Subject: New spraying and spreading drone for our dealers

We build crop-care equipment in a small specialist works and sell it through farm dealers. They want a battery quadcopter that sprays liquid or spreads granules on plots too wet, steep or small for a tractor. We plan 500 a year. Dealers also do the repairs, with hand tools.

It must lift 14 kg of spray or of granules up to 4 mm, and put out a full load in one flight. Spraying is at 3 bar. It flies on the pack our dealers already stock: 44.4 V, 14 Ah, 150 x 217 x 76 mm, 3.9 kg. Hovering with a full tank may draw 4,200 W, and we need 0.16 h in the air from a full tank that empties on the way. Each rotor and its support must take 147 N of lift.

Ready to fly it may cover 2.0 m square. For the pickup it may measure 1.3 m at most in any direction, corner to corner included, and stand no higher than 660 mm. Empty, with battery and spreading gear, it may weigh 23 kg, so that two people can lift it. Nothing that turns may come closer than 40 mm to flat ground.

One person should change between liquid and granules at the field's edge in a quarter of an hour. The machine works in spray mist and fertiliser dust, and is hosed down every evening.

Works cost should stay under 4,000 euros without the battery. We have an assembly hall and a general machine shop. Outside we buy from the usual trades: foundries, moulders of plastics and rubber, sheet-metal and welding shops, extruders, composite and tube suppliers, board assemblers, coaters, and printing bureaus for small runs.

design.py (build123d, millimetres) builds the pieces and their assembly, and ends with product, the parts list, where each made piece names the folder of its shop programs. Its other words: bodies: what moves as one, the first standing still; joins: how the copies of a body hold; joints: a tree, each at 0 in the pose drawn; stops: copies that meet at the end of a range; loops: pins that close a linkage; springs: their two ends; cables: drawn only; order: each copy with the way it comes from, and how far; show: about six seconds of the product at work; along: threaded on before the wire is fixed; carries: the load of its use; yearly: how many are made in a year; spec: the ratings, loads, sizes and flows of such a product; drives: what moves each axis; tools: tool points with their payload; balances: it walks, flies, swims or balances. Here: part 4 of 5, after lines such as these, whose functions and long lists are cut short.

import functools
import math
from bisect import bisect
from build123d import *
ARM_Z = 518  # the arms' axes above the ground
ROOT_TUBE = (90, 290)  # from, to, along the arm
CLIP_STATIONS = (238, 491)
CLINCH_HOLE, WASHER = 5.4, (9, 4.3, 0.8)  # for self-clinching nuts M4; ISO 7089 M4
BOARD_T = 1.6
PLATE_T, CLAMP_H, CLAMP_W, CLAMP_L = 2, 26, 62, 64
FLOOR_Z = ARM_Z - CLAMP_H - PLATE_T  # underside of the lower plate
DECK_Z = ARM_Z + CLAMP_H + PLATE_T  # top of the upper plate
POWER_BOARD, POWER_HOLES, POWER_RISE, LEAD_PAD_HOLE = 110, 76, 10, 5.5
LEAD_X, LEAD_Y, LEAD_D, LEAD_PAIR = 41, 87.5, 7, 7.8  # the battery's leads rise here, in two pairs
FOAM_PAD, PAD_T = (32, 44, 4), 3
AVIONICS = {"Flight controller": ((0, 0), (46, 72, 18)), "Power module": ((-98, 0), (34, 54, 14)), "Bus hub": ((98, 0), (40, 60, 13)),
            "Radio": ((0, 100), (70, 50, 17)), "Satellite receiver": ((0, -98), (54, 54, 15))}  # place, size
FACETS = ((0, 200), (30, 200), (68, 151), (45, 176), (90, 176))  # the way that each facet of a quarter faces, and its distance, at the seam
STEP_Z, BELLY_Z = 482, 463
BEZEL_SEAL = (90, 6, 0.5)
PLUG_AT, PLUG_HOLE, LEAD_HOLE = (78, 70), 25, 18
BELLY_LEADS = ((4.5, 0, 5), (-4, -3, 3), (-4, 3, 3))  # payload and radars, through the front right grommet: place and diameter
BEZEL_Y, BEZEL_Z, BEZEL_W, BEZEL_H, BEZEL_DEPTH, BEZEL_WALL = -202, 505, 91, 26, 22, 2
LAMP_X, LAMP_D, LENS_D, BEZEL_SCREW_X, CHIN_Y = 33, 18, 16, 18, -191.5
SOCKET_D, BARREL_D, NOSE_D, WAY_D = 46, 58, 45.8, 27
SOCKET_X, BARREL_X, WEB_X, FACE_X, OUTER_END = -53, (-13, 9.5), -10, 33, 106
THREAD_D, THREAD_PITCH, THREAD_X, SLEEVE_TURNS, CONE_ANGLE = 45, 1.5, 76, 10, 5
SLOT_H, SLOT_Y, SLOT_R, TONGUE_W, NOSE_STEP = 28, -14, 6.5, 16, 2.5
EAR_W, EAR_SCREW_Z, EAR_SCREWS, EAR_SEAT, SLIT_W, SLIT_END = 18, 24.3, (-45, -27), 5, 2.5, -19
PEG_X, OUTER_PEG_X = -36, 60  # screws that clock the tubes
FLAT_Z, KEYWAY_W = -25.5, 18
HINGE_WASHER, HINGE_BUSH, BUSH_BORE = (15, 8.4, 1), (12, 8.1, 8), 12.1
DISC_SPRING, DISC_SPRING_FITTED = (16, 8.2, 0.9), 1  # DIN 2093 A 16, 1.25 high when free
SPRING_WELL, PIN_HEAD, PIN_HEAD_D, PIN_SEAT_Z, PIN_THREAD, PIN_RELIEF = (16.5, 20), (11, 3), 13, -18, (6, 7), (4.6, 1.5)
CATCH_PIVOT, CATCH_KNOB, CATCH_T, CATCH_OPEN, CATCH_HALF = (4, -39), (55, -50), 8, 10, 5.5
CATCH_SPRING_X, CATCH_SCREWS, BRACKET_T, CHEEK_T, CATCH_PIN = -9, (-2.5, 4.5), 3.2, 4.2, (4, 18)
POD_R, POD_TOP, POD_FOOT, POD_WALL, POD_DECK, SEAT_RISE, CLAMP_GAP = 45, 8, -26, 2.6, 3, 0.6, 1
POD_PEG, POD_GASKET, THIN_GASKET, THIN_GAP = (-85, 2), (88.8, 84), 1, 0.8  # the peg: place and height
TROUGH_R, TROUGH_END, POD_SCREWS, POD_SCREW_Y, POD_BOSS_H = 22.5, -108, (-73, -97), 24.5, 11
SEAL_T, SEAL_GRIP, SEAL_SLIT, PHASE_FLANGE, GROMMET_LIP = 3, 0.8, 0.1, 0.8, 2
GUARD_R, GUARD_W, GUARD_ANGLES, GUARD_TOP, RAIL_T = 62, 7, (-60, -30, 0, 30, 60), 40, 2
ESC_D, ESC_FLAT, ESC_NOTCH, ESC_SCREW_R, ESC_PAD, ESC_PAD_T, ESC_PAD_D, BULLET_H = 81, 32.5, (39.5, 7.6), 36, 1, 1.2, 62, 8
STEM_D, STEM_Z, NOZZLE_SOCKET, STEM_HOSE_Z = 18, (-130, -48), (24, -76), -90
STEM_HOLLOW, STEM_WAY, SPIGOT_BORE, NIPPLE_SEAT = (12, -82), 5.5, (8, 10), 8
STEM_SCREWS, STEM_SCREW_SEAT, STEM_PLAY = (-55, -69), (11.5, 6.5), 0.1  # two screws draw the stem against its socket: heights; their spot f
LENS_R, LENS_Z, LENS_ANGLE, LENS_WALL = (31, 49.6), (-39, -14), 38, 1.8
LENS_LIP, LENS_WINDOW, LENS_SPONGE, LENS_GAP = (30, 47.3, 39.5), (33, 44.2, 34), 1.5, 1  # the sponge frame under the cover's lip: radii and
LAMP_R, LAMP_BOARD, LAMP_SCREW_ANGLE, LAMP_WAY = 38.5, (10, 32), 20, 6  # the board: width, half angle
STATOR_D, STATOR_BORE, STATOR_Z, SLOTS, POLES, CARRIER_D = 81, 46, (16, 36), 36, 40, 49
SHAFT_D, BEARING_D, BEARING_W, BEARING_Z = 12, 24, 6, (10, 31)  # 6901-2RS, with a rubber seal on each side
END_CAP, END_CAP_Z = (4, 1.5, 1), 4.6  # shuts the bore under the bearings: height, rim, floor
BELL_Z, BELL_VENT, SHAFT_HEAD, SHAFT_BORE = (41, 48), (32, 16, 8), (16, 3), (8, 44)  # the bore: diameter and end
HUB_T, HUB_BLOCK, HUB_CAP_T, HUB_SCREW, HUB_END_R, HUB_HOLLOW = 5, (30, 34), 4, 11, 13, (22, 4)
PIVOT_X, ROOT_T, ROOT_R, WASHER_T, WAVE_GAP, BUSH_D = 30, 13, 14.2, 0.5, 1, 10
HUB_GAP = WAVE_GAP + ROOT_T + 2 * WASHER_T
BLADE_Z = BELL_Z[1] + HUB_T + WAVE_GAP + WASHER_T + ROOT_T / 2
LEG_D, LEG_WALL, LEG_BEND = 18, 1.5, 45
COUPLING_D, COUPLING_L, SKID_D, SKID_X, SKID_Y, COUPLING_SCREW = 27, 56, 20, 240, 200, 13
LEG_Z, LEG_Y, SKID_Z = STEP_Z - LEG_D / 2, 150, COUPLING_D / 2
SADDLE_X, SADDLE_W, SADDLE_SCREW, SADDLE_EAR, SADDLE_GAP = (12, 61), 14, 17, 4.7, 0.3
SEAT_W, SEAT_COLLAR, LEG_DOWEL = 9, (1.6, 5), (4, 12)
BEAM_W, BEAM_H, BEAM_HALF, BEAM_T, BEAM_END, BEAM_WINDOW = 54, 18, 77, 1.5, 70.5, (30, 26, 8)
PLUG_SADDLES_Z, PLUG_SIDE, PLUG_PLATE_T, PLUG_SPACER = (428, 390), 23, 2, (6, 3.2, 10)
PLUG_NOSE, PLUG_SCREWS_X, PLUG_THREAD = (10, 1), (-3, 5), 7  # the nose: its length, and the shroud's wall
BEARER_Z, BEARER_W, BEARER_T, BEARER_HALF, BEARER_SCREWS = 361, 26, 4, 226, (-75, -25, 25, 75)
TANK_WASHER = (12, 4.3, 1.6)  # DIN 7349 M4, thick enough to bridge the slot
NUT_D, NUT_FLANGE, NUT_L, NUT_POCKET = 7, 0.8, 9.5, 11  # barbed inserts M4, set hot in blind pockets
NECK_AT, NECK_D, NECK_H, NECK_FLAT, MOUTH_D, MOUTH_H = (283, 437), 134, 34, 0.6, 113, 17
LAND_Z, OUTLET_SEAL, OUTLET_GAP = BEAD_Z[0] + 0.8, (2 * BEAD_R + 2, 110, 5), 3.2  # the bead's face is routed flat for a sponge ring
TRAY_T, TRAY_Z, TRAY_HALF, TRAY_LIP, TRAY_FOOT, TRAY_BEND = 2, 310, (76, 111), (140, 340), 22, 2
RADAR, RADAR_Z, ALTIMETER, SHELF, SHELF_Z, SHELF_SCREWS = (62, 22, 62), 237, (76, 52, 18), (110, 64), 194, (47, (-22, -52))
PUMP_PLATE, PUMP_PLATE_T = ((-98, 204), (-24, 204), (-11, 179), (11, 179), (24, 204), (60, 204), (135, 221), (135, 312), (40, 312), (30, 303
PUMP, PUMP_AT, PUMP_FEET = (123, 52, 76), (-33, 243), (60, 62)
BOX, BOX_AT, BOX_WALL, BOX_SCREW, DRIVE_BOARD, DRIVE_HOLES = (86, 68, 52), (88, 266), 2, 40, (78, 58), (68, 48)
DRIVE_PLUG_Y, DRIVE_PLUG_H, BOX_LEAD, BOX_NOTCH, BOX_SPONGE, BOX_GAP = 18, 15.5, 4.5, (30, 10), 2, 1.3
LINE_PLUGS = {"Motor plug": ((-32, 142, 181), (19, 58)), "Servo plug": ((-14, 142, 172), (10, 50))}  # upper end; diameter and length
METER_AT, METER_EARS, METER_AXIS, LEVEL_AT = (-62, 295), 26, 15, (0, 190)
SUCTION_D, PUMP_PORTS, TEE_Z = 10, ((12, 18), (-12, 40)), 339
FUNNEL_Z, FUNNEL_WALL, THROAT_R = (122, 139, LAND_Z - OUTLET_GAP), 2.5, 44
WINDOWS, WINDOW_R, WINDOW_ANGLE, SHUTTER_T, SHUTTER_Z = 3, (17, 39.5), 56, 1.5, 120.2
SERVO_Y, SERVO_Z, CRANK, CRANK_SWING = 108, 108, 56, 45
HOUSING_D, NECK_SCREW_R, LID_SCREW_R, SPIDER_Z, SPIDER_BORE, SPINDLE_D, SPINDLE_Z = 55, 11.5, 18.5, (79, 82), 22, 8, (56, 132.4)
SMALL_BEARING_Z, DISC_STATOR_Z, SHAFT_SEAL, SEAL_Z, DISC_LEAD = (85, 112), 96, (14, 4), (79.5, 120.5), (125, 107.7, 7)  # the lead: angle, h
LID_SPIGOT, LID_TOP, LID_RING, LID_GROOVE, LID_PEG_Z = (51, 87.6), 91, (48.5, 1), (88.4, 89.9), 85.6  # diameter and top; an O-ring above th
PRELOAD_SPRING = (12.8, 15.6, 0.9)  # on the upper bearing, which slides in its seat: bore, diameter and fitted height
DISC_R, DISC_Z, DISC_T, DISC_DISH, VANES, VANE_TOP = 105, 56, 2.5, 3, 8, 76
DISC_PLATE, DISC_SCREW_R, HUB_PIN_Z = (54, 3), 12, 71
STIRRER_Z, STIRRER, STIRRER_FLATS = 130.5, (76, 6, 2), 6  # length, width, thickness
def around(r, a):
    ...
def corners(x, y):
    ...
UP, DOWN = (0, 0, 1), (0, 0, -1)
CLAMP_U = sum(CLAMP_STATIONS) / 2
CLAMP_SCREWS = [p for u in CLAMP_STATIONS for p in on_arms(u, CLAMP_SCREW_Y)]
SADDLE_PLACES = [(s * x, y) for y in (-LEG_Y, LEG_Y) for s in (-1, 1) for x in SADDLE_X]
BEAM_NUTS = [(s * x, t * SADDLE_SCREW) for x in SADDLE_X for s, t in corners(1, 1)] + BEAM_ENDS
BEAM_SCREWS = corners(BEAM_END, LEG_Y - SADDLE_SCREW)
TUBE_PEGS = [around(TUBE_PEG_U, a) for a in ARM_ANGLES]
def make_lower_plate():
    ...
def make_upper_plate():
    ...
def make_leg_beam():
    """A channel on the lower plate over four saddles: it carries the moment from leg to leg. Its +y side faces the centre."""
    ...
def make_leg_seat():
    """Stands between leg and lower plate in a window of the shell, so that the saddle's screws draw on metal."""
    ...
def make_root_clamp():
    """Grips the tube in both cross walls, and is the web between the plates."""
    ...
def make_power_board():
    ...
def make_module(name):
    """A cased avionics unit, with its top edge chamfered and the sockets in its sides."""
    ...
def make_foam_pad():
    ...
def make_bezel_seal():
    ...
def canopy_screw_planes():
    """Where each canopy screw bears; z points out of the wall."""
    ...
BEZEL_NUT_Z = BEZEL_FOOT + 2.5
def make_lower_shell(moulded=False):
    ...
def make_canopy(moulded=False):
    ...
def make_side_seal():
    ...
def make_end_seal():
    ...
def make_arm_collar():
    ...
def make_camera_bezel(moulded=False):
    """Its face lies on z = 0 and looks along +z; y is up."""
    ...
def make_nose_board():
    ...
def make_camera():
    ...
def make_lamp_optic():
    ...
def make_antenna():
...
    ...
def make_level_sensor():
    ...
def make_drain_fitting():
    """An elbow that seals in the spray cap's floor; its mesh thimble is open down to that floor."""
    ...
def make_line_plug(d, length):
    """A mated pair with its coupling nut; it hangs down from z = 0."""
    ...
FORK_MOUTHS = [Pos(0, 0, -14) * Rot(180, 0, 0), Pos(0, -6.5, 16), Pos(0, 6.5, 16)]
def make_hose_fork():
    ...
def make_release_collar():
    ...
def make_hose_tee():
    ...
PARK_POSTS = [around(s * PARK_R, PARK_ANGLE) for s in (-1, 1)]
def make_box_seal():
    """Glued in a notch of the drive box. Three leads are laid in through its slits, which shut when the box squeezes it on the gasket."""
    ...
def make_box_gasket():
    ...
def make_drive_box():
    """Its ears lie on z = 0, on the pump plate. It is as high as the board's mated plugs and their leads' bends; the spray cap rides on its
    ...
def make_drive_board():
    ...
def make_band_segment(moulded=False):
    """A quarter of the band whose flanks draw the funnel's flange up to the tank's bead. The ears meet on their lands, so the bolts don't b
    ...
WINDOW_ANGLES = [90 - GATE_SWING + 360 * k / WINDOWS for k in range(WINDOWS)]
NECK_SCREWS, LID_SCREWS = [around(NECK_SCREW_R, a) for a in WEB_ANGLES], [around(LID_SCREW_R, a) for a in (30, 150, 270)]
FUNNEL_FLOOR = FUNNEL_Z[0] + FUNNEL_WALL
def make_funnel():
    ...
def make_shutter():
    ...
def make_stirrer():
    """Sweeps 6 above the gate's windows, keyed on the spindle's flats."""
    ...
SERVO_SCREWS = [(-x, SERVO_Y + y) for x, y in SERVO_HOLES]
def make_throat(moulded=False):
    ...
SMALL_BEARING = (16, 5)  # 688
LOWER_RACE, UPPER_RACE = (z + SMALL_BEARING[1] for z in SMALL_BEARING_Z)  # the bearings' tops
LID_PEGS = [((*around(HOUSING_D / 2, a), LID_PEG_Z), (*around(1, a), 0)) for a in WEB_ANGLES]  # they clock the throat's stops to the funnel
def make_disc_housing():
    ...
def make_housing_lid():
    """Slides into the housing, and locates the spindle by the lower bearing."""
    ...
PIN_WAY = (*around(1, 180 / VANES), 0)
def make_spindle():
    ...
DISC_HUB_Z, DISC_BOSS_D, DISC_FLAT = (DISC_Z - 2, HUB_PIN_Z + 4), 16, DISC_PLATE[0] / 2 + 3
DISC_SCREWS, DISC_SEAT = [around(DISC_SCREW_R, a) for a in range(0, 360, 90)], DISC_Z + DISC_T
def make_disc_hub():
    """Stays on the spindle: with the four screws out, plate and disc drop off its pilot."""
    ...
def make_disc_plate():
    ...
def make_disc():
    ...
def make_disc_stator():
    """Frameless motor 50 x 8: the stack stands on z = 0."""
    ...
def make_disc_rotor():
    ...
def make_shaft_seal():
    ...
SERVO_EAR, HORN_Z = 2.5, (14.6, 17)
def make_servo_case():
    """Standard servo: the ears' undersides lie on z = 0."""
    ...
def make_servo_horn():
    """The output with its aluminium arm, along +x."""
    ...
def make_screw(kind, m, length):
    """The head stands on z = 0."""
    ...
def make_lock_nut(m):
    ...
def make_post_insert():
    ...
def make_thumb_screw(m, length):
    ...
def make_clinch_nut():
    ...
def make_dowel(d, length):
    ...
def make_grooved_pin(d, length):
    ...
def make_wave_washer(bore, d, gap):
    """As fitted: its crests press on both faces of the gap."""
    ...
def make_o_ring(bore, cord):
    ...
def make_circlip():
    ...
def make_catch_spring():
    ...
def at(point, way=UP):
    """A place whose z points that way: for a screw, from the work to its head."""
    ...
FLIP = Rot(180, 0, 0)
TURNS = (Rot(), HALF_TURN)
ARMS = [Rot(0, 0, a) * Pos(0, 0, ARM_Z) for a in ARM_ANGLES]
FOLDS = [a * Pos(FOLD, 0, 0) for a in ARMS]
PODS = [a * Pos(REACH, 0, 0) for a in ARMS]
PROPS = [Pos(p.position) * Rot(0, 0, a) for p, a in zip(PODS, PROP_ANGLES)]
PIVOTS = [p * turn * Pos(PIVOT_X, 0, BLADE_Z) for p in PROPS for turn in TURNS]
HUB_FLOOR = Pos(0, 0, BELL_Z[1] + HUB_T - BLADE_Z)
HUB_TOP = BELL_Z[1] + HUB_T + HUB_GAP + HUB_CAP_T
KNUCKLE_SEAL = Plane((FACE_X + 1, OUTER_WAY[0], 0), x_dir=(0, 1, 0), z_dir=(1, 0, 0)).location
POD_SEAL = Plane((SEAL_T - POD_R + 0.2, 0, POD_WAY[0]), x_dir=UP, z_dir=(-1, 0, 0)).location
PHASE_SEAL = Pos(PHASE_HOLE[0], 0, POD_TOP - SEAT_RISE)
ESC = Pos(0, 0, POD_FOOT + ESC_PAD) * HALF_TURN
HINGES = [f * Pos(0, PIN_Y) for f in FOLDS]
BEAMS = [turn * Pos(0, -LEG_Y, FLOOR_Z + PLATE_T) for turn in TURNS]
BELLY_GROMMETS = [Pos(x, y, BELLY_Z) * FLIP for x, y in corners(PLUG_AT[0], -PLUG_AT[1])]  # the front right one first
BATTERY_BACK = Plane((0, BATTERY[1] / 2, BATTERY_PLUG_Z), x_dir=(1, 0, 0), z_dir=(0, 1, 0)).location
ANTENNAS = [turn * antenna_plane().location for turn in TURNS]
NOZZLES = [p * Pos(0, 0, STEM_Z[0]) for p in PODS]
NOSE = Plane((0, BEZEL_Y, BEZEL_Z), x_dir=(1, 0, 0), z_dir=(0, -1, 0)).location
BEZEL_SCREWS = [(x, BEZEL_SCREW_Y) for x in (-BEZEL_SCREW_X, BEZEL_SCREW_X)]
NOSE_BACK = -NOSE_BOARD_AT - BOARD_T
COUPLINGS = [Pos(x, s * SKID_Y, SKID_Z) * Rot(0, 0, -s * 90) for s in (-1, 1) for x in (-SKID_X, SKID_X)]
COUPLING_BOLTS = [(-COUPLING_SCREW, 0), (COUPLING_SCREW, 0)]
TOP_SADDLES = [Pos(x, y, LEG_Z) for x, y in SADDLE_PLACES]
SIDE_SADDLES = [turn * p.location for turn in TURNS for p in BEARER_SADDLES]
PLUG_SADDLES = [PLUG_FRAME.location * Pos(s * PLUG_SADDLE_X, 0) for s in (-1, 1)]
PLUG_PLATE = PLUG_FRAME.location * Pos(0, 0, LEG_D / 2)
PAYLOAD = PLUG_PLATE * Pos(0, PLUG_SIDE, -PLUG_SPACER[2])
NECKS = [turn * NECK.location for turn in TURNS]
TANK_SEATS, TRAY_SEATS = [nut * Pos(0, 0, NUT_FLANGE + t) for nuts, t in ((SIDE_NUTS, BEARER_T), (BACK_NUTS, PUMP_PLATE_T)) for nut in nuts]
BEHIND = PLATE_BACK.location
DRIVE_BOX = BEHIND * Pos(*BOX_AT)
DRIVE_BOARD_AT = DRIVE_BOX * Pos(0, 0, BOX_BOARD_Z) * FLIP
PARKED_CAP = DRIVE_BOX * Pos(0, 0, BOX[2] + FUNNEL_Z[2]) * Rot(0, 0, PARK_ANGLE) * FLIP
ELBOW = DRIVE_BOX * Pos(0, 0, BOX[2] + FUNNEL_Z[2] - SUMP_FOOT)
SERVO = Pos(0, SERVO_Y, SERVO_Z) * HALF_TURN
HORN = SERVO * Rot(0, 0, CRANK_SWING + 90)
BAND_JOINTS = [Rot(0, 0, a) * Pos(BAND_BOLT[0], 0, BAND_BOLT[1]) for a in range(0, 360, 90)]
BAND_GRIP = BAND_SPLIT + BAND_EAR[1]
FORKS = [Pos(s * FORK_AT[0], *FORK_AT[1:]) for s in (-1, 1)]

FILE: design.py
TEE = Pos(0, PLATE_BACK.origin.Y + METER_AXIS, TEE_Z)  # the tee and the forks hang in their hoses


def each(places, *inner):
    return [p * i for p in places for i in inner]


def saddle_screws(saddles, washer=0):
    return each(saddles, *[at((0, s * SADDLE_SCREW, SADDLE_SEAT - washer), DOWN) for s in (-1, 1)])


def saddle_nuts(saddles, plate):
    return each(saddles, *[Pos(0, s * SADDLE_SCREW, LEG_D / 2 + plate) for s in (-1, 1)])


def seats(points, z, way=UP):
    return [at((x, y, z), way) for x, y in points]


if __name__ == "__main__":
    screw = functools.cache(make_screw)

    def copies(piece, places):
        return [place * piece for place in places]

    assembly = Compound(children=[
        Pos(0, 0, FLOOR_Z) * make_lower_plate(),  # Lower plate-1
        Pos(0, 0, DECK_Z - PLATE_T) * make_upper_plate(),  # Upper plate-1
        *copies(make_root_clamp(), each(ARMS, Pos(CLAMP_U, 0))),  # Root clamp
        *copies(screw("ISO7380", 4, 10), seats(CLAMP_SCREWS, FLOOR_Z, DOWN)),  # Floor screw
        *copies(screw("ISO4762", 4, 40), seats(CLAMP_SCREWS, DECK_Z)),  # Deck screw
        *copies(make_leg_beam(), BEAMS),  # Leg beam
        *copies(make_clinch_nut(), each(BEAMS, *seats(BEAM_NUTS, BEAM_T)) + seats(TUBE_PEGS, DECK_Z - PLATE_T, DOWN)),  # Clinch nut
        *copies(screw("ISO7380", 4, 8), seats(BEAM_SCREWS, FLOOR_Z, DOWN)),  # Beam screw
        *copies(screw("ISO7380", 4, 10), seats(TUBE_PEGS, DECK_Z)),  # Tube peg
        *copies(ring(4.2, 3, POWER_RISE), seats(corners(POWER_HOLES / 2, POWER_HOLES / 2), FLOOR_Z)),  # Standoff
        Pos(0, 0, FLOOR_Z + POWER_RISE) * make_power_board(),  # Power board-1
        *copies(screw("ISO7380", 3, 6), seats(corners(POWER_HOLES / 2, POWER_HOLES / 2), FLOOR_Z + POWER_RISE + BOARD_T)),  # Power board screw
        *copies(make_foam_pad(), seats([place for place, _ in AVIONICS.values()], DECK_Z)),  # Foam pad
        Pos(*AVIONICS["Flight controller"][0], DECK_Z + PAD_T) * make_module("Flight controller"),  # Flight controller-1
        Pos(*AVIONICS["Power module"][0], DECK_Z + PAD_T) * make_module("Power module"),  # Power module-1
        Pos(*AVIONICS["Bus hub"][0], DECK_Z + PAD_T) * make_module("Bus hub"),  # Bus hub-1
        Pos(*AVIONICS["Radio"][0], DECK_Z + PAD_T) * make_module("Radio"),  # Radio-1
        Pos(*AVIONICS["Satellite receiver"][0], DECK_Z + PAD_T) * make_module("Satellite receiver"),  # Satellite receiver-1
        Location() * make_lower_shell(),  # Lower shell-1
        *copies(make_antenna(), ANTENNAS),  # Antenna
        Location() * make_canopy(),  # Canopy-1
        *copies(make_side_seal(), TURNS),  # Side seal
        *copies(make_end_seal(), TURNS),  # End seal
        Pos(0, BEZEL_Y + 3.4 + BEZEL_SEAL[1] / 2, ARM_Z - 0.3) * make_bezel_seal(),  # Bezel seal-1
        *copies(screw("TAPPING", 2.2, 9.5), [p.location for p in canopy_screw_planes()]),  # Canopy screw
        *copies(make_arm_collar(), each(ARMS, at((FACETS[3][1], 0, 0), (1, 0, 0)))),  # Arm collar
        BELLY_GROMMETS[0] * make_grommet(PLUG_HOLE, 3, BELLY_LEADS, 20),  # Belly grommet-1
        *copies(make_grommet(PLUG_HOLE, 3, dish=20), BELLY_GROMMETS[1:]),  # Blind grommet
        *copies(make_grommet(LEAD_HOLE, 1.2, [(0, s * LEAD_PAIR / 2, LEAD_D) for s in (-1, 1)]), [Pos(x, LEAD_Y, BELLY_Z) * FLIP for x in (-LEAD_X, LEAD_X)]),  # Lead grommet
        NOSE * make_camera_bezel(),  # Camera bezel-1
        NOSE * make_camera(),  # Camera-1
        *copies(make_lamp_optic(), [NOSE * Pos(x, 0) for x in (-LAMP_X, LAMP_X)]),  # Lamp optic
        NOSE * Pos(0, 0, NOSE_BACK) * make_nose_board(),  # Nose board-1
        *copies(screw("TAPPING", 2.9, 9.5), [NOSE * at((x, 0, NOSE_BACK), DOWN) for x in (-BEZEL_SCREW_X, BEZEL_SCREW_X)]),  # Nose board screw
        *copies(screw("ISO7380", 3, 18), seats(BEZEL_SCREWS, STEP_Z, DOWN)),  # Bezel screw
        *copies(make_lock_nut(3), seats(BEZEL_SCREWS, BEZEL_NUT_Z)),  # Bezel nut

        *copies(make_root_tube(), ARMS),  # Root tube
        *copies(make_root_grommet(), each(ARMS, Plane((ROOT_TUBE[0], 0, 0), x_dir=(0, 1, 0), z_dir=(1, 0, 0)).location)),  # Root grommet
        *copies(make_hose_clip(), each(ARMS, *[Plane((u, 0, 0), x_dir=(0, 1, 0), z_dir=(1, 0, 0)).location for u in CLIP_STATIONS])),  # Hose clip
        *copies(make_root_knuckle(), FOLDS),  # Root knuckle
        *copies(screw("ISO4762", 3, 16), each(FOLDS, *[at((x, -EAR_SEAT, EAR_SCREW_Z), (0, -1, 0)) for x in EAR_SCREWS])),  # Knuckle screw
        *copies(screw("ISO7380", 3, 5), each(FOLDS, *[at((PEG_X, s * SOCKET_D / 2, 0), (0, s, 0)) for s in (-1, 1)])),  # Root peg
        *copies(make_outer_knuckle(), FOLDS),  # Outer knuckle
        *copies(ring(*HINGE_WASHER), each(HINGES, Pos(0, 0, -SLOT_H / 2))),  # Hinge washer
        *copies(ring(*HINGE_BUSH), each(HINGES, Pos(0, 0, TONGUE_H / 2))),  # Hinge bush
        *copies(make_disc_spring(), each(each(HINGES, Pos(0, 0, SPRINGS_Z)), FLIP * Pos(0, 0, DISC_SPRING[2]), FLIP, Pos(), Pos(0, 0, DISC_SPRING[2]))),  # Disc spring
        *copies(make_hinge_pin(), HINGES),  # Hinge pin
        *copies(make_outer_tube(), ARMS),  # Outer tube
        *copies(make_dowel(3, 6), each(FOLDS, Pos(OUTER_PEG_X, 0, 0.3 - THREAD_D / 2))),  # Outer peg
        *copies(make_arm_seal(), each(FOLDS, KNUCKLE_SEAL) + each(PODS, POD_SEAL)),  # Arm seal
        *copies(make_lock_sleeve(), FOLDS),  # Lock sleeve
        *copies(make_catch_bracket(), FOLDS),  # Catch bracket
        *copies(screw("ISO7380", 3, 8), each(FOLDS, *seats([(x, 0) for x in CATCH_SCREWS], FLAT_Z - BRACKET_T, DOWN))),  # Bracket screw
        *copies(make_catch(), FOLDS),  # Catch
        *copies(make_grooved_pin(*CATCH_PIN), each(FOLDS, *[at((x, CATCH_PIN[1] / 2, z), (0, -1, 0)) for x, z in (CATCH_PIVOT, CATCH_STOP)])),  # Catch pin
        *copies(make_dowel(6, 24), each(FOLDS, at((CATCH_KNOB[0], -12, CATCH_KNOB[1]), (0, 1, 0)))),  # Catch knob
        *copies(make_catch_spring(), each(FOLDS, Pos(CATCH_SPRING_X, 0, SPRING_FOOT))),  # Catch spring

        *copies(make_pod(), PODS),  # Pod
        *copies(make_phase_seal(), each(PODS, PHASE_SEAL)),  # Phase seal
        *copies(make_pod_cap(), PODS),  # Pod cap
        *copies(screw("ISO4762", 4, 20), each(PODS, *seats(POD_SCREW_PLACES, -POD_BOSS_H, DOWN))),  # Pod screw
        *copies(make_pod_cover(), PODS),  # Pod cover
        *copies(make_pod_gasket(), each(PODS, Pos(0, 0, POD_FOOT + (THIN_GAP - THIN_GASKET) / 2))),  # Pod gasket
        *copies(make_lamp_seal(), each(PODS, Pos(0.5 - LAMP_R, 0, COVER_FOOT + 0.6))),  # Lamp seal
        *copies(screw("ISO7380", 3, 8), each(PODS, *seats(COVER_SCREWS, COVER_FOOT, DOWN))),  # Cover screw
        *copies(make_guard_rail(), each(PODS, Pos(0, 0, GUARD_TOP))),  # Guard rail
        *copies(screw("ISO7380", 3, 8), each(PODS, *seats(GUARD_BARS, GUARD_TOP + RAIL_T))),  # Rail screw
        *copies(make_thermal_pad(), each(PODS, Pos(0, 0, POD_FOOT))),  # Thermal pad
        *copies(make_motor_board(), each(PODS, ESC)),  # Motor board
        *copies(screw("ISO7380", 3, 6), each(PODS, *seats(ESC_SCREWS, POD_FOOT + ESC_PAD + BOARD_T))),  # Motor board screw
        *copies(make_lamp_board(), each(PODS, Pos(0, 0, COVER_FOOT) * FLIP)),  # Lamp board
        *copies(make_lens_seal(), each(PODS, Pos(0, 0, COVER_FOOT - LENS_SPONGE))),  # Lens seal
        *copies(lens := make_lamp_lens(), PODS[:2]),  # Green lens
        *copies(lens, PODS[2:]),  # Red lens
        *copies(screw("ISO7380", 3, 16), each(PODS, *seats(LENS_SCREWS, LENS_Z[0], DOWN))),  # Lens screw
        *copies(make_nozzle_stem(), PODS),  # Nozzle stem
        *copies(screw("ISO7380", 3, 6), each(PODS, *[at((0, STEM_SCREW_SEAT[0], z), (0, 1, 0)) for z in STEM_SCREWS])),  # Stem screw
        *copies(make_hose_nipple(), each(PODS, at((-NIPPLE_SEAT, 0, STEM_HOSE_Z), (-1, 0, 0)))),  # Hose nipple
        *copies(make_o_ring(5.5, 1.5), each(NOZZLES, Pos(0, 0, sum(RING_GROOVE[1:]) / 2))),  # Nozzle ring
        *copies(make_nozzle_body(), NOZZLES),  # Nozzle body
        *copies(make_nozzle_cap(), NOZZLES),  # Nozzle cap
        *copies(make_nozzle_tip(), NOZZLES),  # Nozzle tip
        *copies(screw("ISO4762", 3, 10), each(NOZZLES, at((NOZZLE_CLAMP[0], 5, NOZZLE_CLAMP[1]), (0, 1, 0)))),  # Nozzle screw

        *copies(make_stator_carrier(), PODS),  # Stator carrier
        *copies(screw("ISO7380", 4, 10), each(PODS, *seats(MOTOR_SCREWS, POD_TOP - POD_DECK, DOWN))),  # Motor screw
        *copies(make_stator(), PODS),  # Stator
        *copies(make_end_winding(), each(PODS, Pos(0, 0, STATOR_Z[1]), Pos(0, 0, STATOR_Z[0]) * FLIP)),  # End winding
        *copies(ring(BEARING_D, 15.9, BEARING_W), each(PODS, *[Pos(0, 0, z) for z in BEARING_Z])),  # Motor bearing outer
        *copies(ring(15.8, SHAFT_D, BEARING_W), each(PROPS, *[Pos(0, 0, z) for z in BEARING_Z])),  # Motor bearing inner
        *copies(make_magnet_ring(), PROPS),  # Magnet ring
        *copies(make_motor_bell(), PROPS),  # Motor bell
        *copies(make_motor_shaft(), PROPS),  # Motor shaft
        *copies(make_circlip(), each(PROPS, Pos(0, 0, BEARING_Z[0] - 1))),  # Circlip
        *copies(make_end_cap(), each(PODS, Pos(0, 0, END_CAP_Z))),  # End cap
        *copies(make_hub(), each(PROPS, Pos(0, 0, BELL_Z[1]))),  # Hub
        *copies(make_hub_cap(), each(PROPS, Pos(0, 0, HUB_TOP - HUB_CAP_T))),  # Hub cap
        *copies(screw("ISO7380", 4, 30), each(PROPS, *seats(HUB_SCREWS, HUB_TOP))),  # Hub screw
        *copies(ring(BUSH_D, 5.3, HUB_GAP), each(PIVOTS, HUB_FLOOR)),  # Blade bush
        *copies(make_wave_washer(BUSH_D + 0.4, 18, WAVE_GAP), each(PIVOTS, HUB_FLOOR)),  # Wave washer
        *copies(ring(20, BUSH_D + 0.2, WASHER_T), each(PIVOTS, HUB_FLOOR * Pos(0, 0, WAVE_GAP), Pos(0, 0, ROOT_T / 2))),  # Blade washer
        *copies(screw("ISO7380", 5, 25), each(PIVOTS, Pos(0, 0, HUB_TOP - BLADE_Z))),  # Blade bolt
        *copies(make_blade_insert(), each(PIVOTS, TANG)),  # Blade insert
        *copies(make_left_blade(), PIVOTS[0:2] + PIVOTS[4:6]),  # Left blade
        *copies(make_right_blade(), PIVOTS[2:4] + PIVOTS[6:8]),  # Right blade

        *copies(make_right_leg(), TURNS),  # Right leg
        *copies(make_left_leg(), TURNS),  # Left leg
        *copies(make_skid(), [Pos(x, 0, SKID_Z) for x in (-SKID_X, SKID_X)]),  # Skid
        *copies(make_skid_coupling(), COUPLINGS),  # Skid coupling
        *copies(screw("ISO7380", 4, 30), each(COUPLINGS, *seats(COUPLING_BOLTS, COUPLING_SEATS[0][1], DOWN))),  # Coupling screw
        *copies(make_lock_nut(4), each(COUPLINGS, *seats(COUPLING_BOLTS, COUPLING_SEATS[1][1]))),  # Coupling nut
        *copies(make_leg_saddle(), TOP_SADDLES + SIDE_SADDLES + PLUG_SADDLES),  # Leg saddle
        *copies(make_leg_seat(), seats(SADDLE_PLACES, STEP_Z)),  # Leg seat
        *copies(make_dowel(*LEG_DOWEL), seats(SADDLE_PLACES[::2], FLOOR_Z, DOWN)),  # Leg dowel
        *copies(ring(*WASHER), saddle_screws(TOP_SADDLES + SIDE_SADDLES)),  # Saddle washer
        *copies(screw("ISO4762", 4, 20), saddle_screws(TOP_SADDLES, WASHER[2])),  # Leg screw
        *copies(screw("ISO4762", 4, 16), saddle_screws(SIDE_SADDLES, WASHER[2])),  # Bearer bolt
        *copies(make_lock_nut(4), saddle_nuts(SIDE_SADDLES, BEARER_T)),  # Bearer nut
        *copies(screw("ISO4762", 4, 16), saddle_screws(PLUG_SADDLES)),  # Plug plate screw
        *copies(make_lock_nut(4), saddle_nuts(PLUG_SADDLES, PLUG_PLATE_T)),  # Plug plate nut
        PLUG_PLATE * make_plug_plate(),  # Plug plate-1
        *copies(ring(*PLUG_SPACER), [PAYLOAD * Pos(x, 0) for x in PLUG_SCREWS_X]),  # Plug spacer
        PAYLOAD * make_payload_socket(),  # Payload socket-1
        PAYLOAD * make_payload_plug(),  # Payload plug-1
        *copies(screw("ISO7380", 3, 18), each([PLUG_PLATE], *seats(PLUG_SCREWS, PLUG_PLATE_T))),  # Plug screw

        Location() * make_tank(),  # Tank-1
        *copies(make_tank_insert(), TANK_NUTS),  # Tank insert
        *copies(make_bearer(), each(TURNS, BEARER.location)),  # Bearer
        *copies(ring(*TANK_WASHER), TANK_SEATS + TRAY_SEATS),  # Tank washer
        *copies(screw("ISO7380", 4, 12), each(TANK_SEATS, Pos(0, 0, TANK_WASHER[2]))),  # Tank screw
        *copies(make_filler_cap(), each(NECKS, Pos(0, 0, CAP_ROOF))),  # Filler cap
        *copies(make_breather_valve(), each(NECKS, Pos(0, 0, CAP_ROOF + DOME_TOP))),  # Breather valve
        *copies(make_gasket(), each(NECKS, Pos(0, 0, NECK_H + MOUTH_H))),  # Gasket
        Pos(0, 0, (FUNNEL_Z[2] + LAND_Z - OUTLET_SEAL[2]) / 2) * make_outlet_seal(),  # Outlet seal-1
        Location() * make_battery_tray(),  # Battery tray-1
        *copies(screw("ISO7380", 4, 10), each(TRAY_SEATS, Pos(0, 0, TANK_WASHER[2]))),  # Tray screw
        Pos(0, 0, TRAY_TOP) * make_battery(),  # Battery-1
        BATTERY_BACK * make_battery_plug(),  # Battery plug-1
        Location() * make_strap(),  # Battery strap-1
        Location() * make_radar_bracket(),  # Radar bracket-1
        FRONT.location * Pos(0, 0, NUT_FLANGE + TRAY_T) * make_radar(),  # Obstacle radar-1
        *copies(screw("ISO7380", 4, 12), each(FRONT_NUTS, Pos(0, 0, NUT_FLANGE + TRAY_T + RADAR_EAR))),  # Radar screw
        Pos(0, ALTIMETER_Y, SHELF_Z) * make_altimeter(),  # Ground radar-1
        *copies(screw("ISO7380", 3, 12), seats(SHELF_HOLES, SHELF_Z + TRAY_T)),  # Shelf screw
        *copies(make_lock_nut(3), seats(SHELF_HOLES, SHELF_Z - RADAR_EAR, DOWN)),  # Shelf nut
        BEHIND * Pos(0, 0, -PUMP_PLATE_T) * make_pump_plate(),  # Pump plate-1
        BEHIND * Pos(*PUMP_AT) * make_pump(),  # Pump-1
        *copies(screw("ISO7380", 3, 10), each([BEHIND], *seats(PUMP_SCREWS, PUMP_FOOT_H))),  # Pump screw
        BEHIND * Pos(*METER_AT) * make_flow_meter(),  # Flow meter-1
        BEHIND * Pos(*LEVEL_AT) * make_level_sensor(),  # Level sensor-1

        DRIVE_BOX * make_drive_box(),  # Drive box-1
        DRIVE_BOX * Pos(0, 0, (BOX_GAP - BOX_SPONGE) / 2) * make_box_gasket(),  # Box gasket-1
        *copies(make_box_seal(), [DRIVE_BOX * turn * Plane.XZ.offset(BOX[1] / 2 - BOX_WALL).location for turn in TURNS]),  # Box seal
        DRIVE_BOARD_AT * make_drive_board(),  # Drive board-1
        *copies(screw("TAPPING", 2.9, 9.5), each([DRIVE_BOARD_AT], *seats(corners(DRIVE_HOLES[0] / 2, DRIVE_HOLES[1] / 2), BOARD_T))),  # Drive board screw
        *copies(screw("ISO7380", 3, 6), each([BEHIND], *seats(BOX_SCREWS + METER_SCREWS, RADAR_EAR))),  # Plate screw
        *copies(make_post_insert(), each([DRIVE_BOX], *seats(PARK_POSTS, BOX[2]))),  # Post insert
        PARKED_CAP * make_spray_cap(),  # Spray cap-1
        ELBOW * make_drain_fitting(),  # Drain fitting-1
        *copies(make_thumb_screw(4, 8), each([DRIVE_BOX], *seats(PARK_POSTS, BOX[2] + FUNNEL_Z[2] - FUNNEL_Z[1]))),  # Thumb screw
        Pos(LINE_PLUGS["Motor plug"][0]) * make_line_plug(*LINE_PLUGS["Motor plug"][1]),  # Motor plug-1
        Pos(LINE_PLUGS["Servo plug"][0]) * make_line_plug(*LINE_PLUGS["Servo plug"][1]),  # Servo plug-1
        TEE * make_hose_tee(),  # Hose tee-1
        *copies(make_hose_fork(), FORKS),  # Hose fork
        *copies(make_release_collar(), each(FORKS, *FORK_MOUTHS)),  # Release collar

        *copies(make_band_segment(), [Rot(0, 0, a) for a in range(45, 360, 90)]),  # Band segment
        *copies(screw("ISO4762", 3, 16), each(BAND_JOINTS, at((0, BAND_GRIP, 0), (0, 1, 0)))),  # Band bolt
        *copies(make_lock_nut(3), each(BAND_JOINTS, Plane((0, -BAND_GRIP, 0), x_dir=UP, z_dir=(0, -1, 0)).location)),  # Band nut
        Location() * make_funnel(),  # Funnel-1
        Location() * make_throat(),  # Throat-1
        Location() * make_disc_housing(),  # Disc housing-1
        Location() * make_housing_lid(),  # Housing lid-1
        Pos(0, 0, sum(LID_GROOVE) / 2) * make_o_ring(*LID_RING),  # Lid ring-1
        *copies(screw("ISO7380", 3, 6), [at(*peg) for peg in LID_PEGS]),  # Lid screw
        Pos(0, 0, UPPER_RACE) * make_wave_washer(*PRELOAD_SPRING),  # Preload spring-1
        *copies(screw("ISO7380", 3, 8), seats(NECK_SCREWS, FUNNEL_FLOOR) + seats(LID_SCREWS, SPIDER_Z[0], DOWN)),  # Housing screw
        Pos(0, 0, DISC_STATOR_Z) * make_disc_stator(),  # Disc stator-1
        Pos(0, 0, DISC_STATOR_Z) * make_disc_rotor(),  # Disc rotor-1
        *copies(ring(SMALL_BEARING[0], 10.7, SMALL_BEARING[1]), [Pos(0, 0, z) for z in SMALL_BEARING_Z]),  # Disc bearing outer
        *copies(ring(10.6, SPINDLE_D, SMALL_BEARING[1]), [Pos(0, 0, z) for z in SMALL_BEARING_Z]),  # Disc bearing inner
        *copies(make_shaft_seal(), [Pos(0, 0, SEAL_Z[1]), Pos(0, 0, SEAL_Z[0] + SHAFT_SEAL[1]) * FLIP]),  # Shaft seal
        at((*around(HOUSING_D / 2 - SEAL_T - 0.1, DISC_LEAD[0]), DISC_LEAD[1]), (*around(1, DISC_LEAD[0]), 0)) * make_housing_seal(),  # Housing seal-1
        Location() * make_spindle(),  # Spindle-1
        Pos(0, 0, STIRRER_Z) * make_stirrer(),  # Stirrer-1
        Pos(0, 0, STIRRER_Z + STIRRER[2]) * ring(*WASHER),  # Stirrer washer-1
        Pos(0, 0, STIRRER_Z + STIRRER[2] + WASHER[2]) * screw("ISO7380", 4, 8),  # Stirrer screw-1
        Location() * make_disc_hub(),  # Disc hub-1
        at((*around(-DISC_BOSS_D / 2, 180 / VANES), HUB_PIN_Z), PIN_WAY) * make_dowel(3, DISC_BOSS_D),  # Hub pin-1
        Location() * make_disc(),  # Disc-1
        Pos(0, 0, DISC_Z - DISC_PLATE[1]) * make_disc_plate(),  # Disc plate-1
        *copies(screw("ISO7380", 3, 10), seats(DISC_SCREWS, DISC_Z - DISC_PLATE[1], DOWN)),  # Disc screw
        Pos(0, 0, SHUTTER_Z) * Rot(0, 0, WINDOW_ANGLES[0]) * make_shutter(),  # Shutter-1
        SERVO * make_servo_case(),  # Gate servo-1
        HORN * make_servo_horn(),  # Servo horn-1
        HORN * Pos(CRANK, 0, HORN_Z[1]) * screw("ISO7380", 3, 6),  # Crank pin-1
        *copies(screw("TAPPING", 3.5, 13), seats(SERVO_SCREWS, SERVO_Z + SERVO_EAR)),  # Servo screw
    ])


# ---- The product
def made(name, material, finish, **more):
    return {name: {"folder": name.lower().replace(" ", "_"), "material": material, "finish": finish, **more}}


def unit(name, bought, material, finish, grams, **more):
    return {name: {"bought": bought, "material": material, "finish": finish, "grams": grams, **more}}


def standard(size, *names, finish="blackened steel"):
    """The black screws and nuts are stainless too: all of them stand in spray."""
    grade = {"material": "stainless steel 316"} if finish == "blackened steel" else {}
    return {name: {"bought": size, "finish": finish, **grade} for name in names}


def thread(d, pitch, start, end, male=False):
    return {"male": male, "d": d, "pitch": pitch, "from": list(start), "to": list(end)}


def n(name, *numbers):
    """Copies by name."""
    return [f"{name}-{k}" for k in numbers or (1,)]


def span(name, first, last):
    return n(name, *range(first, last + 1))


def of(k, name, count=1):
    """The copies of a piece on arm k, from 0."""
    return span(name, k * count + 1, k * count + count)


def point(place, *p):
    return [round(v, 3) for v in (place * Pos(*p)).position]


def way(place, *d):
    return [round(v, 5) for v in (place * Pos(*d)).position - place.position]


BLACK, RED, PAINTED, ANODISED = "#1c1c1e plastic", "#e0120e plastic", "#202022 paint", "#202022 anodised"
ALUMINIUM, NYLON, BRIGHT = "aluminium 6061-T6", "PA6-GF30", "stainless steel"
STATOR = "outrunner motor kit 8120, 100 KV, 44.4 V 2500 W, 36 slots, 40 poles"
DISC_MOTOR = "frameless brushless motor kit 5008, 18 slots, 20 poles, 48 V, 0.25 N m, Hall sensors"
SERVO_UNIT = "hobby servo standard 60 g, digital, waterproof, 180 deg, 2 N m, 6 V, with aluminium horn"
NOZZLE = "flat-fan spray nozzle 110-015 with strainer, anti-drip valve and bayonet cap, 3 bar"
FORK = "push-in Y fitting, 8 mm tube, 10 bar"
PIECES = {}
for entry in (
    made("Lower plate", ALUMINIUM, ANODISED), made("Upper plate", ALUMINIUM, ANODISED), made("Root clamp", ALUMINIUM, ANODISED),
    made("Leg beam", "aluminium 5052-H32", ANODISED), made("Leg seat", ALUMINIUM, ANODISED),
    *(made(name, "foam", "dark grey foam") for name in ("Foam pad", "Bezel seal", "Box gasket", "Lens seal", "Outlet seal")), made("Lower shell", "ASA", RED), made("Canopy", "ASA", RED), made("Arm collar", "rubber EPDM", "black rubber"), made("Camera bezel", "ASA", BLACK),
    *(made(name, "FR4", "green plastic") for name in ("Power board", "Nose board", "Motor board", "Lamp board", "Drive board")),
    made("Hose clip", "PA6", BLACK, flexible=True), made("Root knuckle", ALUMINIUM, ANODISED),
    made("Outer knuckle", ALUMINIUM, ANODISED, threads=[thread(THREAD_D, THREAD_PITCH, (THREAD_X, 0, 0), (OUTER_END, 0, 0), True)]),
    made("Hinge pin", "stainless steel 303", BRIGHT, threads=[thread(PIN_THREAD[0], 1, (0, 0, PIN_SEAT_Z - PIN_RELIEF[1]), (0, 0, PIN_TIP_Z), True)]),
    made("Lock sleeve", ALUMINIUM, ANODISED, threads=[thread(THREAD_D, THREAD_PITCH, (SLEEVE_THREAD_X, 0, 0), (OUTER_END, 0, 0))]),
    made("Catch bracket", NYLON, BLACK), made("Catch", ALUMINIUM, ANODISED), made("Catch spring", "stainless steel 304", BRIGHT),
    *(made(name, "aluminium A380", PAINTED) for name in ("Pod", "Pod cap", "Pod cover")), made("Guard rail", ALUMINIUM, ANODISED),
    made("Thermal pad", "silicone", "grey rubber"), *(made(name, "rubber EPDM", "black rubber") for name in ("Root grommet", "Arm seal", "Phase seal", "Lamp seal", "Housing seal", "Box seal", "Pod gasket")),
    made("Nozzle stem", ALUMINIUM, ANODISED),
    {"Green lens": {"folder": "lamp_lens", "material": "PC", "finish": "#22f02c plastic"}, "Red lens": {"folder": "lamp_lens", "material": "PC", "finish": "#f42a2a plastic"}},
    made("Stator carrier", ALUMINIUM, ANODISED), made("Motor bell", ALUMINIUM, ANODISED), made("Motor shaft", "stainless steel 420", BRIGHT),
    made("Hub", ALUMINIUM, ANODISED), made("Hub cap", ALUMINIUM, ANODISED), made("Blade insert", ALUMINIUM, ANODISED), made("Left blade", NYLON, "#303032 plastic"), made("Right blade", NYLON, "#303032 plastic"),
    *(made(name, ALUMINIUM, "#38383a paint") for name in ("Right leg", "Left leg", "Skid")),  # the legs are bent soft, and then aged
    made("Skid coupling", ALUMINIUM, ANODISED), made("Leg saddle", NYLON, BLACK), made("Plug plate", ALUMINIUM, ANODISED),
    made("Tank", "HDPE", "#e6e6e6 plastic"), made("Filler cap", "PP", BLACK), made("Spray cap", "PP", BLACK), made("Gasket", "rubber EPDM", "black rubber"),
    made("Bearer", ALUMINIUM, "aluminium"), made("Battery tray", "aluminium 5052-H32", PAINTED), made("Radar bracket", "aluminium 5052-H32", PAINTED),
    made("Pump plate", ALUMINIUM, ANODISED), made("Drive box", "ASA", BLACK),
    made("Band segment", NYLON, BLACK), made("Funnel", NYLON, BLACK), made("Throat", NYLON, BLACK), made("Disc", NYLON, BLACK), made("Shutter", "stainless steel 304", BRIGHT), made("Stirrer", "stainless steel 304", BRIGHT),
    made("Disc housing", ALUMINIUM, ANODISED), made("Housing lid", ALUMINIUM, ANODISED), made("Spindle", "stainless steel 303", BRIGHT), made("Disc hub", ALUMINIUM, ANODISED),
    made("Disc plate", ALUMINIUM, ANODISED),

    unit("Root tube", "roll-wrapped carbon fibre tube 40 x 37 x 200, with an insulating glass ply outside", "carbon fibre", "#24221f plastic", 56),
    unit("Outer tube", "roll-wrapped carbon fibre tube 40 x 37 x 270, with an insulating glass ply outside", "carbon fibre", "#24221f plastic", 76),
    unit("Flight controller", "agricultural flight controller with IMU, barometer and geofence, 5 V 5 W", "aluminium", "dark grey paint", 87),
    unit("Power module", "avionics power module, 60 V in, 5 V 3 A out", "aluminium", BLACK, 41), unit("Bus hub", "CAN bus hub, 12 ports, 12 V", "ABS", BLACK, 45),
    unit("Radio", "2.4 GHz control and video radio with fan, two antenna sockets, 12 V 8 W", "aluminium", BLACK, 74), unit("Satellite receiver", "GNSS receiver with compass, 5 V", "ABS", BLACK, 45),
    unit("Antenna", "self-adhesive 2.4 GHz board antenna 50 x 14, omnidirectional, 3 dBi, 300 mm coax with MMCX plug", "FR4", BLACK, 2.5),
    unit("Camera", "FPV camera 19 x 19, 12 V 1.5 W", "ABS", "#3a3c48 plastic", 12), unit("Lamp optic", "LED collimator lens 17 mm", "acrylic", "#e8e2c4 plastic", 1.6),
    unit("Belly grommet", "slit membrane grommet for a 25 mm hole, three leads, 2 mm panel", "rubber", "black rubber", 3, flexible=True),
    unit("Blind grommet", "blind rubber grommet for a 25 mm hole, 2 mm panel", "rubber", "black rubber", 3, flexible=True),
    unit("Side seal", "self-adhesive sponge strip 1 x 1.5 x 250", "EPDM foam", "black foam", 0.2, flexible=True), unit("End seal", "self-adhesive sponge strip 1 x 1.5 x 270", "EPDM foam", "black foam", 0.2, flexible=True),
    unit("Hinge washer", "friction washer 8.4 x 15 x 1, phenolic fabric", "phenolic laminate", "brown plastic", 0.2), unit("Hinge bush", "spacer sleeve 12 x 8.1 x 8, stainless", "stainless steel", BRIGHT, 3.9),
    unit("Disc spring", "disc spring DIN 2093 A, 16 x 8.2 x 0.9, 1010 N", "stainless spring steel", BRIGHT, 1.05),
    unit("Lead grommet", "twin-lead rubber grommet for an 18 mm hole, two leads of 7, 2 mm panel", "rubber", "black rubber", 1.6, flexible=True),
    unit("Stator", STATOR, "laminated silicon steel", "steel", 270), unit("End winding", STATOR, "copper", "copper", 40), unit("Magnet ring", STATOR, "steel with neodymium magnets", PAINTED, 165),
    unit("End cap", "bore end cover 24 x 4, type EC, NBR on a steel cup", "rubber", "black rubber", 2),
    unit("Circlip", "shaft circlip DIN 471 12 x 1, groove 11.5 x 1.1", "stainless spring steel", BRIGHT, 0.5, flexible=True),
    unit("Blade bush", "spacer sleeve 10 x 5.3 x 15, stainless", "stainless steel", BRIGHT, 6.7), unit("Blade washer", "nylon washer 10.2 x 20 x 0.5", "nylon", BLACK, 0.13),
    unit("Wave washer", "wave spring 10.4 x 18 x 0.2, three waves, free height 2.2, 35 N at 1, stainless", "stainless spring steel", BRIGHT, 0.25, flexible=True),
    unit("Catch pin", "grooved pin 4 x 18, half-length taper grooves, stainless, ISO 8745", "stainless steel", BRIGHT, 1.8),
    unit("Hose nipple", "push-on hose fitting M5 with sealing ring and union nut, tube 8 x 5, 10 bar", "stainless steel", "blackened steel", 6, threads=[thread(5, 0.8, (0, 0, 0), (0, 0, -NIPPLE_THREAD), True)]),
    unit("Nozzle body", NOZZLE, "acetal", BLACK, 30, threads=[thread(3, 0.5, (NOZZLE_CLAMP[0], -0.5, NOZZLE_CLAMP[1]), (NOZZLE_CLAMP[0], -5, NOZZLE_CLAMP[1]))]),
    unit("Nozzle cap", NOZZLE, "acetal", "#1fb855 plastic", 9), unit("Nozzle tip", NOZZLE, "acetal", "white plastic", 3),
    unit("Payload socket", "XT90 panel socket with two signal pins, 60 V 45 A", "nylon", "#e8b820 plastic", 10, threads=[thread(3, 0.5, (x, 0, 0), (x, 0, -PLUG_THREAD)) for x in PLUG_SCREWS_X]),
    unit("Payload plug", "XT90 cable plug with two signal pins and sheath, 60 V 45 A", "nylon", BLACK, 9), unit("Plug spacer", "aluminium round spacer M3 x 10, plain, outside 6", "aluminium", "aluminium", 0.55),
    unit("Tank insert", "flanged heat-set bush M4 for polyethylene, barbed and knurled, for a 7 mm pocket, stainless", "stainless steel", BRIGHT, 2.3, threads=[thread(4, 0.7, (0, 0, NUT_FLANGE), (0, 0, -NUT_L))]),
    unit("Breather valve", "duckbill and umbrella combination valve for a 6 mm hole, 2.2 mm seat; in at 3 mbar, 10 L/min, out at 150 mbar", "rubber FKM", "black rubber", 0.7, flexible=True),
    unit("Thumb screw", "knurled thumb screw M4 x 8, low, head 16 x 3.5", "stainless steel 303", BRIGHT, 6, threads=[thread(4, 0.7, (0, 0, 0), (0, 0, -8), True)]),
    unit("Motor plug", "in-line connector pair, 9 poles, IP68, 125 V 3 A", "nylon", BLACK, 20), unit("Servo plug", "in-line connector pair M8, 3 poles, IP67, 60 V 3 A", "nylon", BLACK, 8),
    unit("Battery", "lithium polymer battery pack 12S 44.4 V 14 Ah with protection and thermistor", "cells in an ABS case", "#242426 plastic", 3900),
    unit("Battery plug", "anti-spark battery plug 60 V 300 A, two contacts a pole", "nylon", BLACK, 80), unit("Battery strap", "hook-and-loop battery strap 25 x 600", "webbing", "black fabric", 16, flexible=True),
    unit("Obstacle radar", "24 GHz obstacle radar, 12 V 2 W, IP67", "ABS", "#2a2a2c plastic", 90), unit("Ground radar", "24 GHz terrain radar, 12 V 1.5 W, IP67", "ABS", "#2a2a2c plastic", 80),
    unit("Pump", "brushless diaphragm pump with controller, 48 V 60 W, 5 L/min, 3.5 bar, IP67", "nylon and aluminium", BLACK, 390),
    unit("Flow meter", "turbine flow meter 0.3 to 6 L/min, 5 V", "acetal", BLACK, 35),
    unit("Level sensor", "capacitive level sensor M12 x 1, 12 V, PNP", "PBT", BLACK, 15, threads=[thread(12, 1, (0, 0, 0), (0, 0, -PUMP_PLATE_T), True)]),
    unit("Drain fitting", "push-in tank elbow with 50 mesh strainer, hose tail 8 mm", "rubber FKM", "black rubber", 8, flexible=True), unit("Hose tee", "push-in tee fitting, 8 mm tube, 10 bar", "PBT", BLACK, 9),
    unit("Hose fork", FORK, "PBT", BLACK, 9), unit("Release collar", FORK, "acetal", "#2f86e0 plastic", 0.3),
    unit("Disc stator", DISC_MOTOR, "laminated silicon steel and copper", "copper", 85), unit("Disc rotor", DISC_MOTOR, "steel ring with neodymium magnets", "nickel", 32.5),
    unit("Preload spring", "wave spring for a 16 mm bearing, 12.8 x 15.6 x 0.2, three waves, free height 1.8, 20 N at 0.9, stainless", "stainless spring steel", BRIGHT, 0.1, flexible=True),
    unit("Shaft seal", "rotary shaft seal 8 x 14 x 4, type A, fkm", "rubber", "black rubber", 0.9),
    unit("Gate servo", SERVO_UNIT, "glass-filled nylon", BLACK, 59), unit("Servo horn", SERVO_UNIT, "aluminium", "aluminium", 4, threads=[thread(3, 0.5, (CRANK, 0, HORN_Z[1]), (CRANK, 0, HORN_Z[0]))]),

    standard("BEARING 6901", "Motor bearing outer", "Motor bearing inner", finish="steel"), standard("BEARING 688", "Disc bearing outer", "Disc bearing inner", finish="steel"),
    standard("ISO7380 M3x5", "Root peg", finish=BRIGHT), standard("ISO7380 M3x6", "Power board screw", "Motor board screw", "Plate screw", "Crank pin", "Stem screw", "Lid screw", finish=BRIGHT),
    standard("ISO7380 M3x8", "Bracket screw", "Cover screw", "Rail screw"), standard("ISO7380 M3x8", "Housing screw", finish=BRIGHT), standard("ISO7380 M3x16", "Lens screw", finish=BRIGHT), standard("ISO7380 M3x12", "Shelf screw", finish=BRIGHT),
    standard("ISO7380 M4x10", "Floor screw", "Motor screw", "Tray screw", "Tube peg", finish=BRIGHT), standard("ISO7380 M3x10", "Pump screw", "Disc screw", finish=BRIGHT), standard("ISO7380 M4x12", "Tank screw", "Radar screw", finish=BRIGHT),
    standard("ISO7380 M4x30", "Coupling screw"), standard("ISO7380 M4x30", "Hub screw", finish=BRIGHT), standard("ISO7380 M5x25", "Blade bolt", finish=BRIGHT),
    standard("ISO7380 M3x18", "Bezel screw", "Plug screw", finish=BRIGHT),
    {name: {"bought": size, "material": "rubber FKM", "finish": "black rubber"} for name, size in (("Nozzle ring", "ORING 5.5x1.5"), ("Lid ring", "ORING 48.5x1"))},
    standard("ISO4762 M3x10", "Nozzle screw", finish=BRIGHT), standard("ISO4762 M3x16", "Band bolt", finish=BRIGHT), standard("ISO4762 M3x16", "Knuckle screw"),
    standard("ISO4762 M4x16", "Plug plate screw"), standard("ISO4762 M4x16", "Bearer bolt", finish=BRIGHT), standard("ISO4762 M4x20", "Leg screw", finish=BRIGHT), standard("ISO4762 M4x20", "Pod screw"),
    standard("ISO4762 M4x40", "Deck screw", finish=BRIGHT),
    standard("TAPPING 2.2x9.5", "Canopy screw", finish=BRIGHT), standard("TAPPING 2.9x9.5", "Nose board screw", "Drive board screw", finish=BRIGHT),
    standard("TAPPING 3.5x13", "Servo screw", finish=BRIGHT),
    standard("ISO10511 M3", "Shelf nut", "Band nut", "Bezel nut", finish=BRIGHT), standard("ISO10511 M4", "Bearer nut", finish=BRIGHT), standard("ISO10511 M4", "Coupling nut", "Plug plate nut"),
    standard("CLINCH M4", "Clinch nut", finish=BRIGHT), standard("STANDOFF M3x10", "Standoff", finish=BRIGHT),
    standard("ISO2338 3x6", "Outer peg", finish=BRIGHT), standard("ISO2338 6x24", "Catch knob", finish=BRIGHT), standard("ISO2338 4x12", "Leg dowel", finish=BRIGHT), standard("ISO2338 3x16", "Hub pin", finish=BRIGHT),
    standard("ISO7380 M4x8", "Beam screw", "Stirrer screw", finish=BRIGHT), standard("ISO7089 M4", "Saddle washer", "Stirrer washer", finish=BRIGHT), standard("INSERT M4x8", "Post insert", finish="brass"),
    unit("Tank washer", "thick washer DIN 7349 M4, 4.3 x 12 x 1.6, stainless", "stainless steel", BRIGHT, 1.25),
):
    PIECES.update(entry)

ARM_NAMES = ("front left", "front right", "rear right", "rear left")
LENSES = n("Green lens", 1, 2) + n("Red lens", 1, 2)
PEG_NUTS, TANK_INSERTS = span("Clinch nut", 2 * len(BEAM_NUTS) + 1, 2 * len(BEAM_NUTS) + 4), span("Tank insert", 1, len(TANK_NUTS))
SEAM_STRIPS = n("Side seal", 1, 2) + n("End seal", 1, 2)
BLADES = [n("Left blade", 1, 2), n("Right blade", 1, 2), n("Left blade", 3, 4), n("Right blade", 3, 4)]
ON_ARM = {"Outer knuckle": 1, "Outer tube": 1, "Outer peg": 1, "Pod": 1, "Pod cap": 1, "Pod screw": 4, "Pod cover": 1, "Cover screw": 4, "Guard rail": 1, "Rail screw": 5, "Thermal pad": 1, "Motor board": 1,
          "Motor board screw": 3, "Lamp board": 1, "Lens screw": 2, "Nozzle stem": 1, "Stem screw": 2, "Nozzle body": 1, "Nozzle cap": 1, "Nozzle tip": 1, "Nozzle screw": 1, "Hose nipple": 1,
          "Nozzle ring": 1, "Phase seal": 1, "Lamp seal": 1, "Lens seal": 1, "Pod gasket": 1, "End cap": 1, "Stator carrier": 1, "Motor screw": 4, "Stator": 1, "End winding": 2, "Motor bearing outer": 2}
ON_ROTOR = {"Motor bearing inner": 2, "Magnet ring": 1, "Motor bell": 1, "Motor shaft": 1, "Circlip": 1, "Hub": 1, "Hub cap": 1, "Hub screw": 4, "Blade bush": 2, "Wave washer": 2, "Blade washer": 4, "Blade bolt": 2}
BODIES = {"frame": ["Lower plate-1"], "disc": ["Spindle-1", "Disc rotor-1", *n("Disc bearing inner", 1, 2), "Stirrer-1", "Stirrer washer-1", "Stirrer screw-1", "Disc hub-1", "Hub pin-1", "Disc-1", "Disc plate-1", *span("Disc screw", 1, 4)],
          "crank": ["Servo horn-1", "Crank pin-1"], "shutter": ["Shutter-1"]}
JOINTS = [{"name": "disc", "type": "hinge", "on": "frame", "moves": "disc", "at": [0, 0, DISC_STATOR_Z], "axis": UP},
          {"name": "gate", "type": "hinge", "on": "frame", "moves": "crank", "at": point(SERVO, 0, 0, 8), "axis": DOWN, "range": [0, 2 * CRANK_SWING]},
          {"name": "shutter", "type": "hinge", "on": "frame", "moves": "shutter", "at": [0, 0, SHUTTER_Z + SHUTTER_T / 2], "axis": UP}]
DRIVES = [{"joint": "disc", "by": ["Disc stator-1", "Disc rotor-1"], "rated": 0.25, "peak": 0.7, "speed": 7800},
          {"joint": "gate", "by": ["Gate servo-1", "Servo horn-1"], "rated": 0.7, "peak": 2, "speed": 300}]
JOINS = [*([standoff, "Lower plate-1", "press"] for standoff in span("Standoff", 1, 4)), *([nut, "Upper plate-1", "press"] for nut in PEG_NUTS),
         *([nut, f"Leg beam-{k + 1}", "press"] for k in range(2) for nut in of(k, "Clinch nut", len(BEAM_NUTS))),
         *([seat, "Lower shell-1", "glue"] for seat in span("Leg seat", 1, 8)), ["Camera bezel-1", "Lower shell-1", "glue"],  # bedded in sealant
         *([f"Leg dowel-{k + 1}", f"Leg seat-{2 * k + 1}", "press"] for k in range(4)),
         *([strip, "Canopy-1", "glue"] for strip in SEAM_STRIPS), ["Bezel seal-1", "Camera bezel-1", "glue"], *([antenna, "Lower shell-1", "glue"] for antenna in n("Antenna", 1, 2)),
         *([pad, other, "glue"] for pad, name in zip(span("Foam pad", 1, 5), AVIONICS) for other in ("Upper plate-1", f"{name}-1")),
         *([part, "Camera bezel-1", "glue"] for part in ["Camera-1", *n("Lamp optic", 1, 2)]), *([nut, "Tank-1", "press"] for nut in TANK_INSERTS),
         ["Drain fitting-1", "Spray cap-1", "snap"], *([part, "Drive box-1", how] for name, how in (("Box seal", "glue"), ("Post insert", "press")) for part in n(name, 1, 2)),
         *([grommet, "Lower shell-1", "snap"] for grommet in n("Lead grommet", 1, 2)),
         ["Battery plug-1", "Battery-1", "press"],  # held by its sprung contacts and a latch, and pulled by hand
         ["Payload plug-1", "Payload socket-1", "press"],  # held by its sprung contacts, and pulled by hand
         ["Battery strap-1", "Battery tray-1", "tie"],  # closed by hook and loop
         ["Disc stator-1", "Disc housing-1", "glue"], ["Disc rotor-1", "Spindle-1", "glue"], ["Shaft seal-1", "Disc housing-1", "press"], ["Shaft seal-2", "Housing lid-1", "press"],
         ["Disc bearing outer-1", "Housing lid-1", "press"], *([race, "Spindle-1", "press"] for race in n("Disc bearing inner", 1, 2)),
         ["Housing seal-1", "Disc housing-1", "press"], ["Hub pin-1", "Spindle-1", "press"]]
STOPS, SPRINGS = [], []
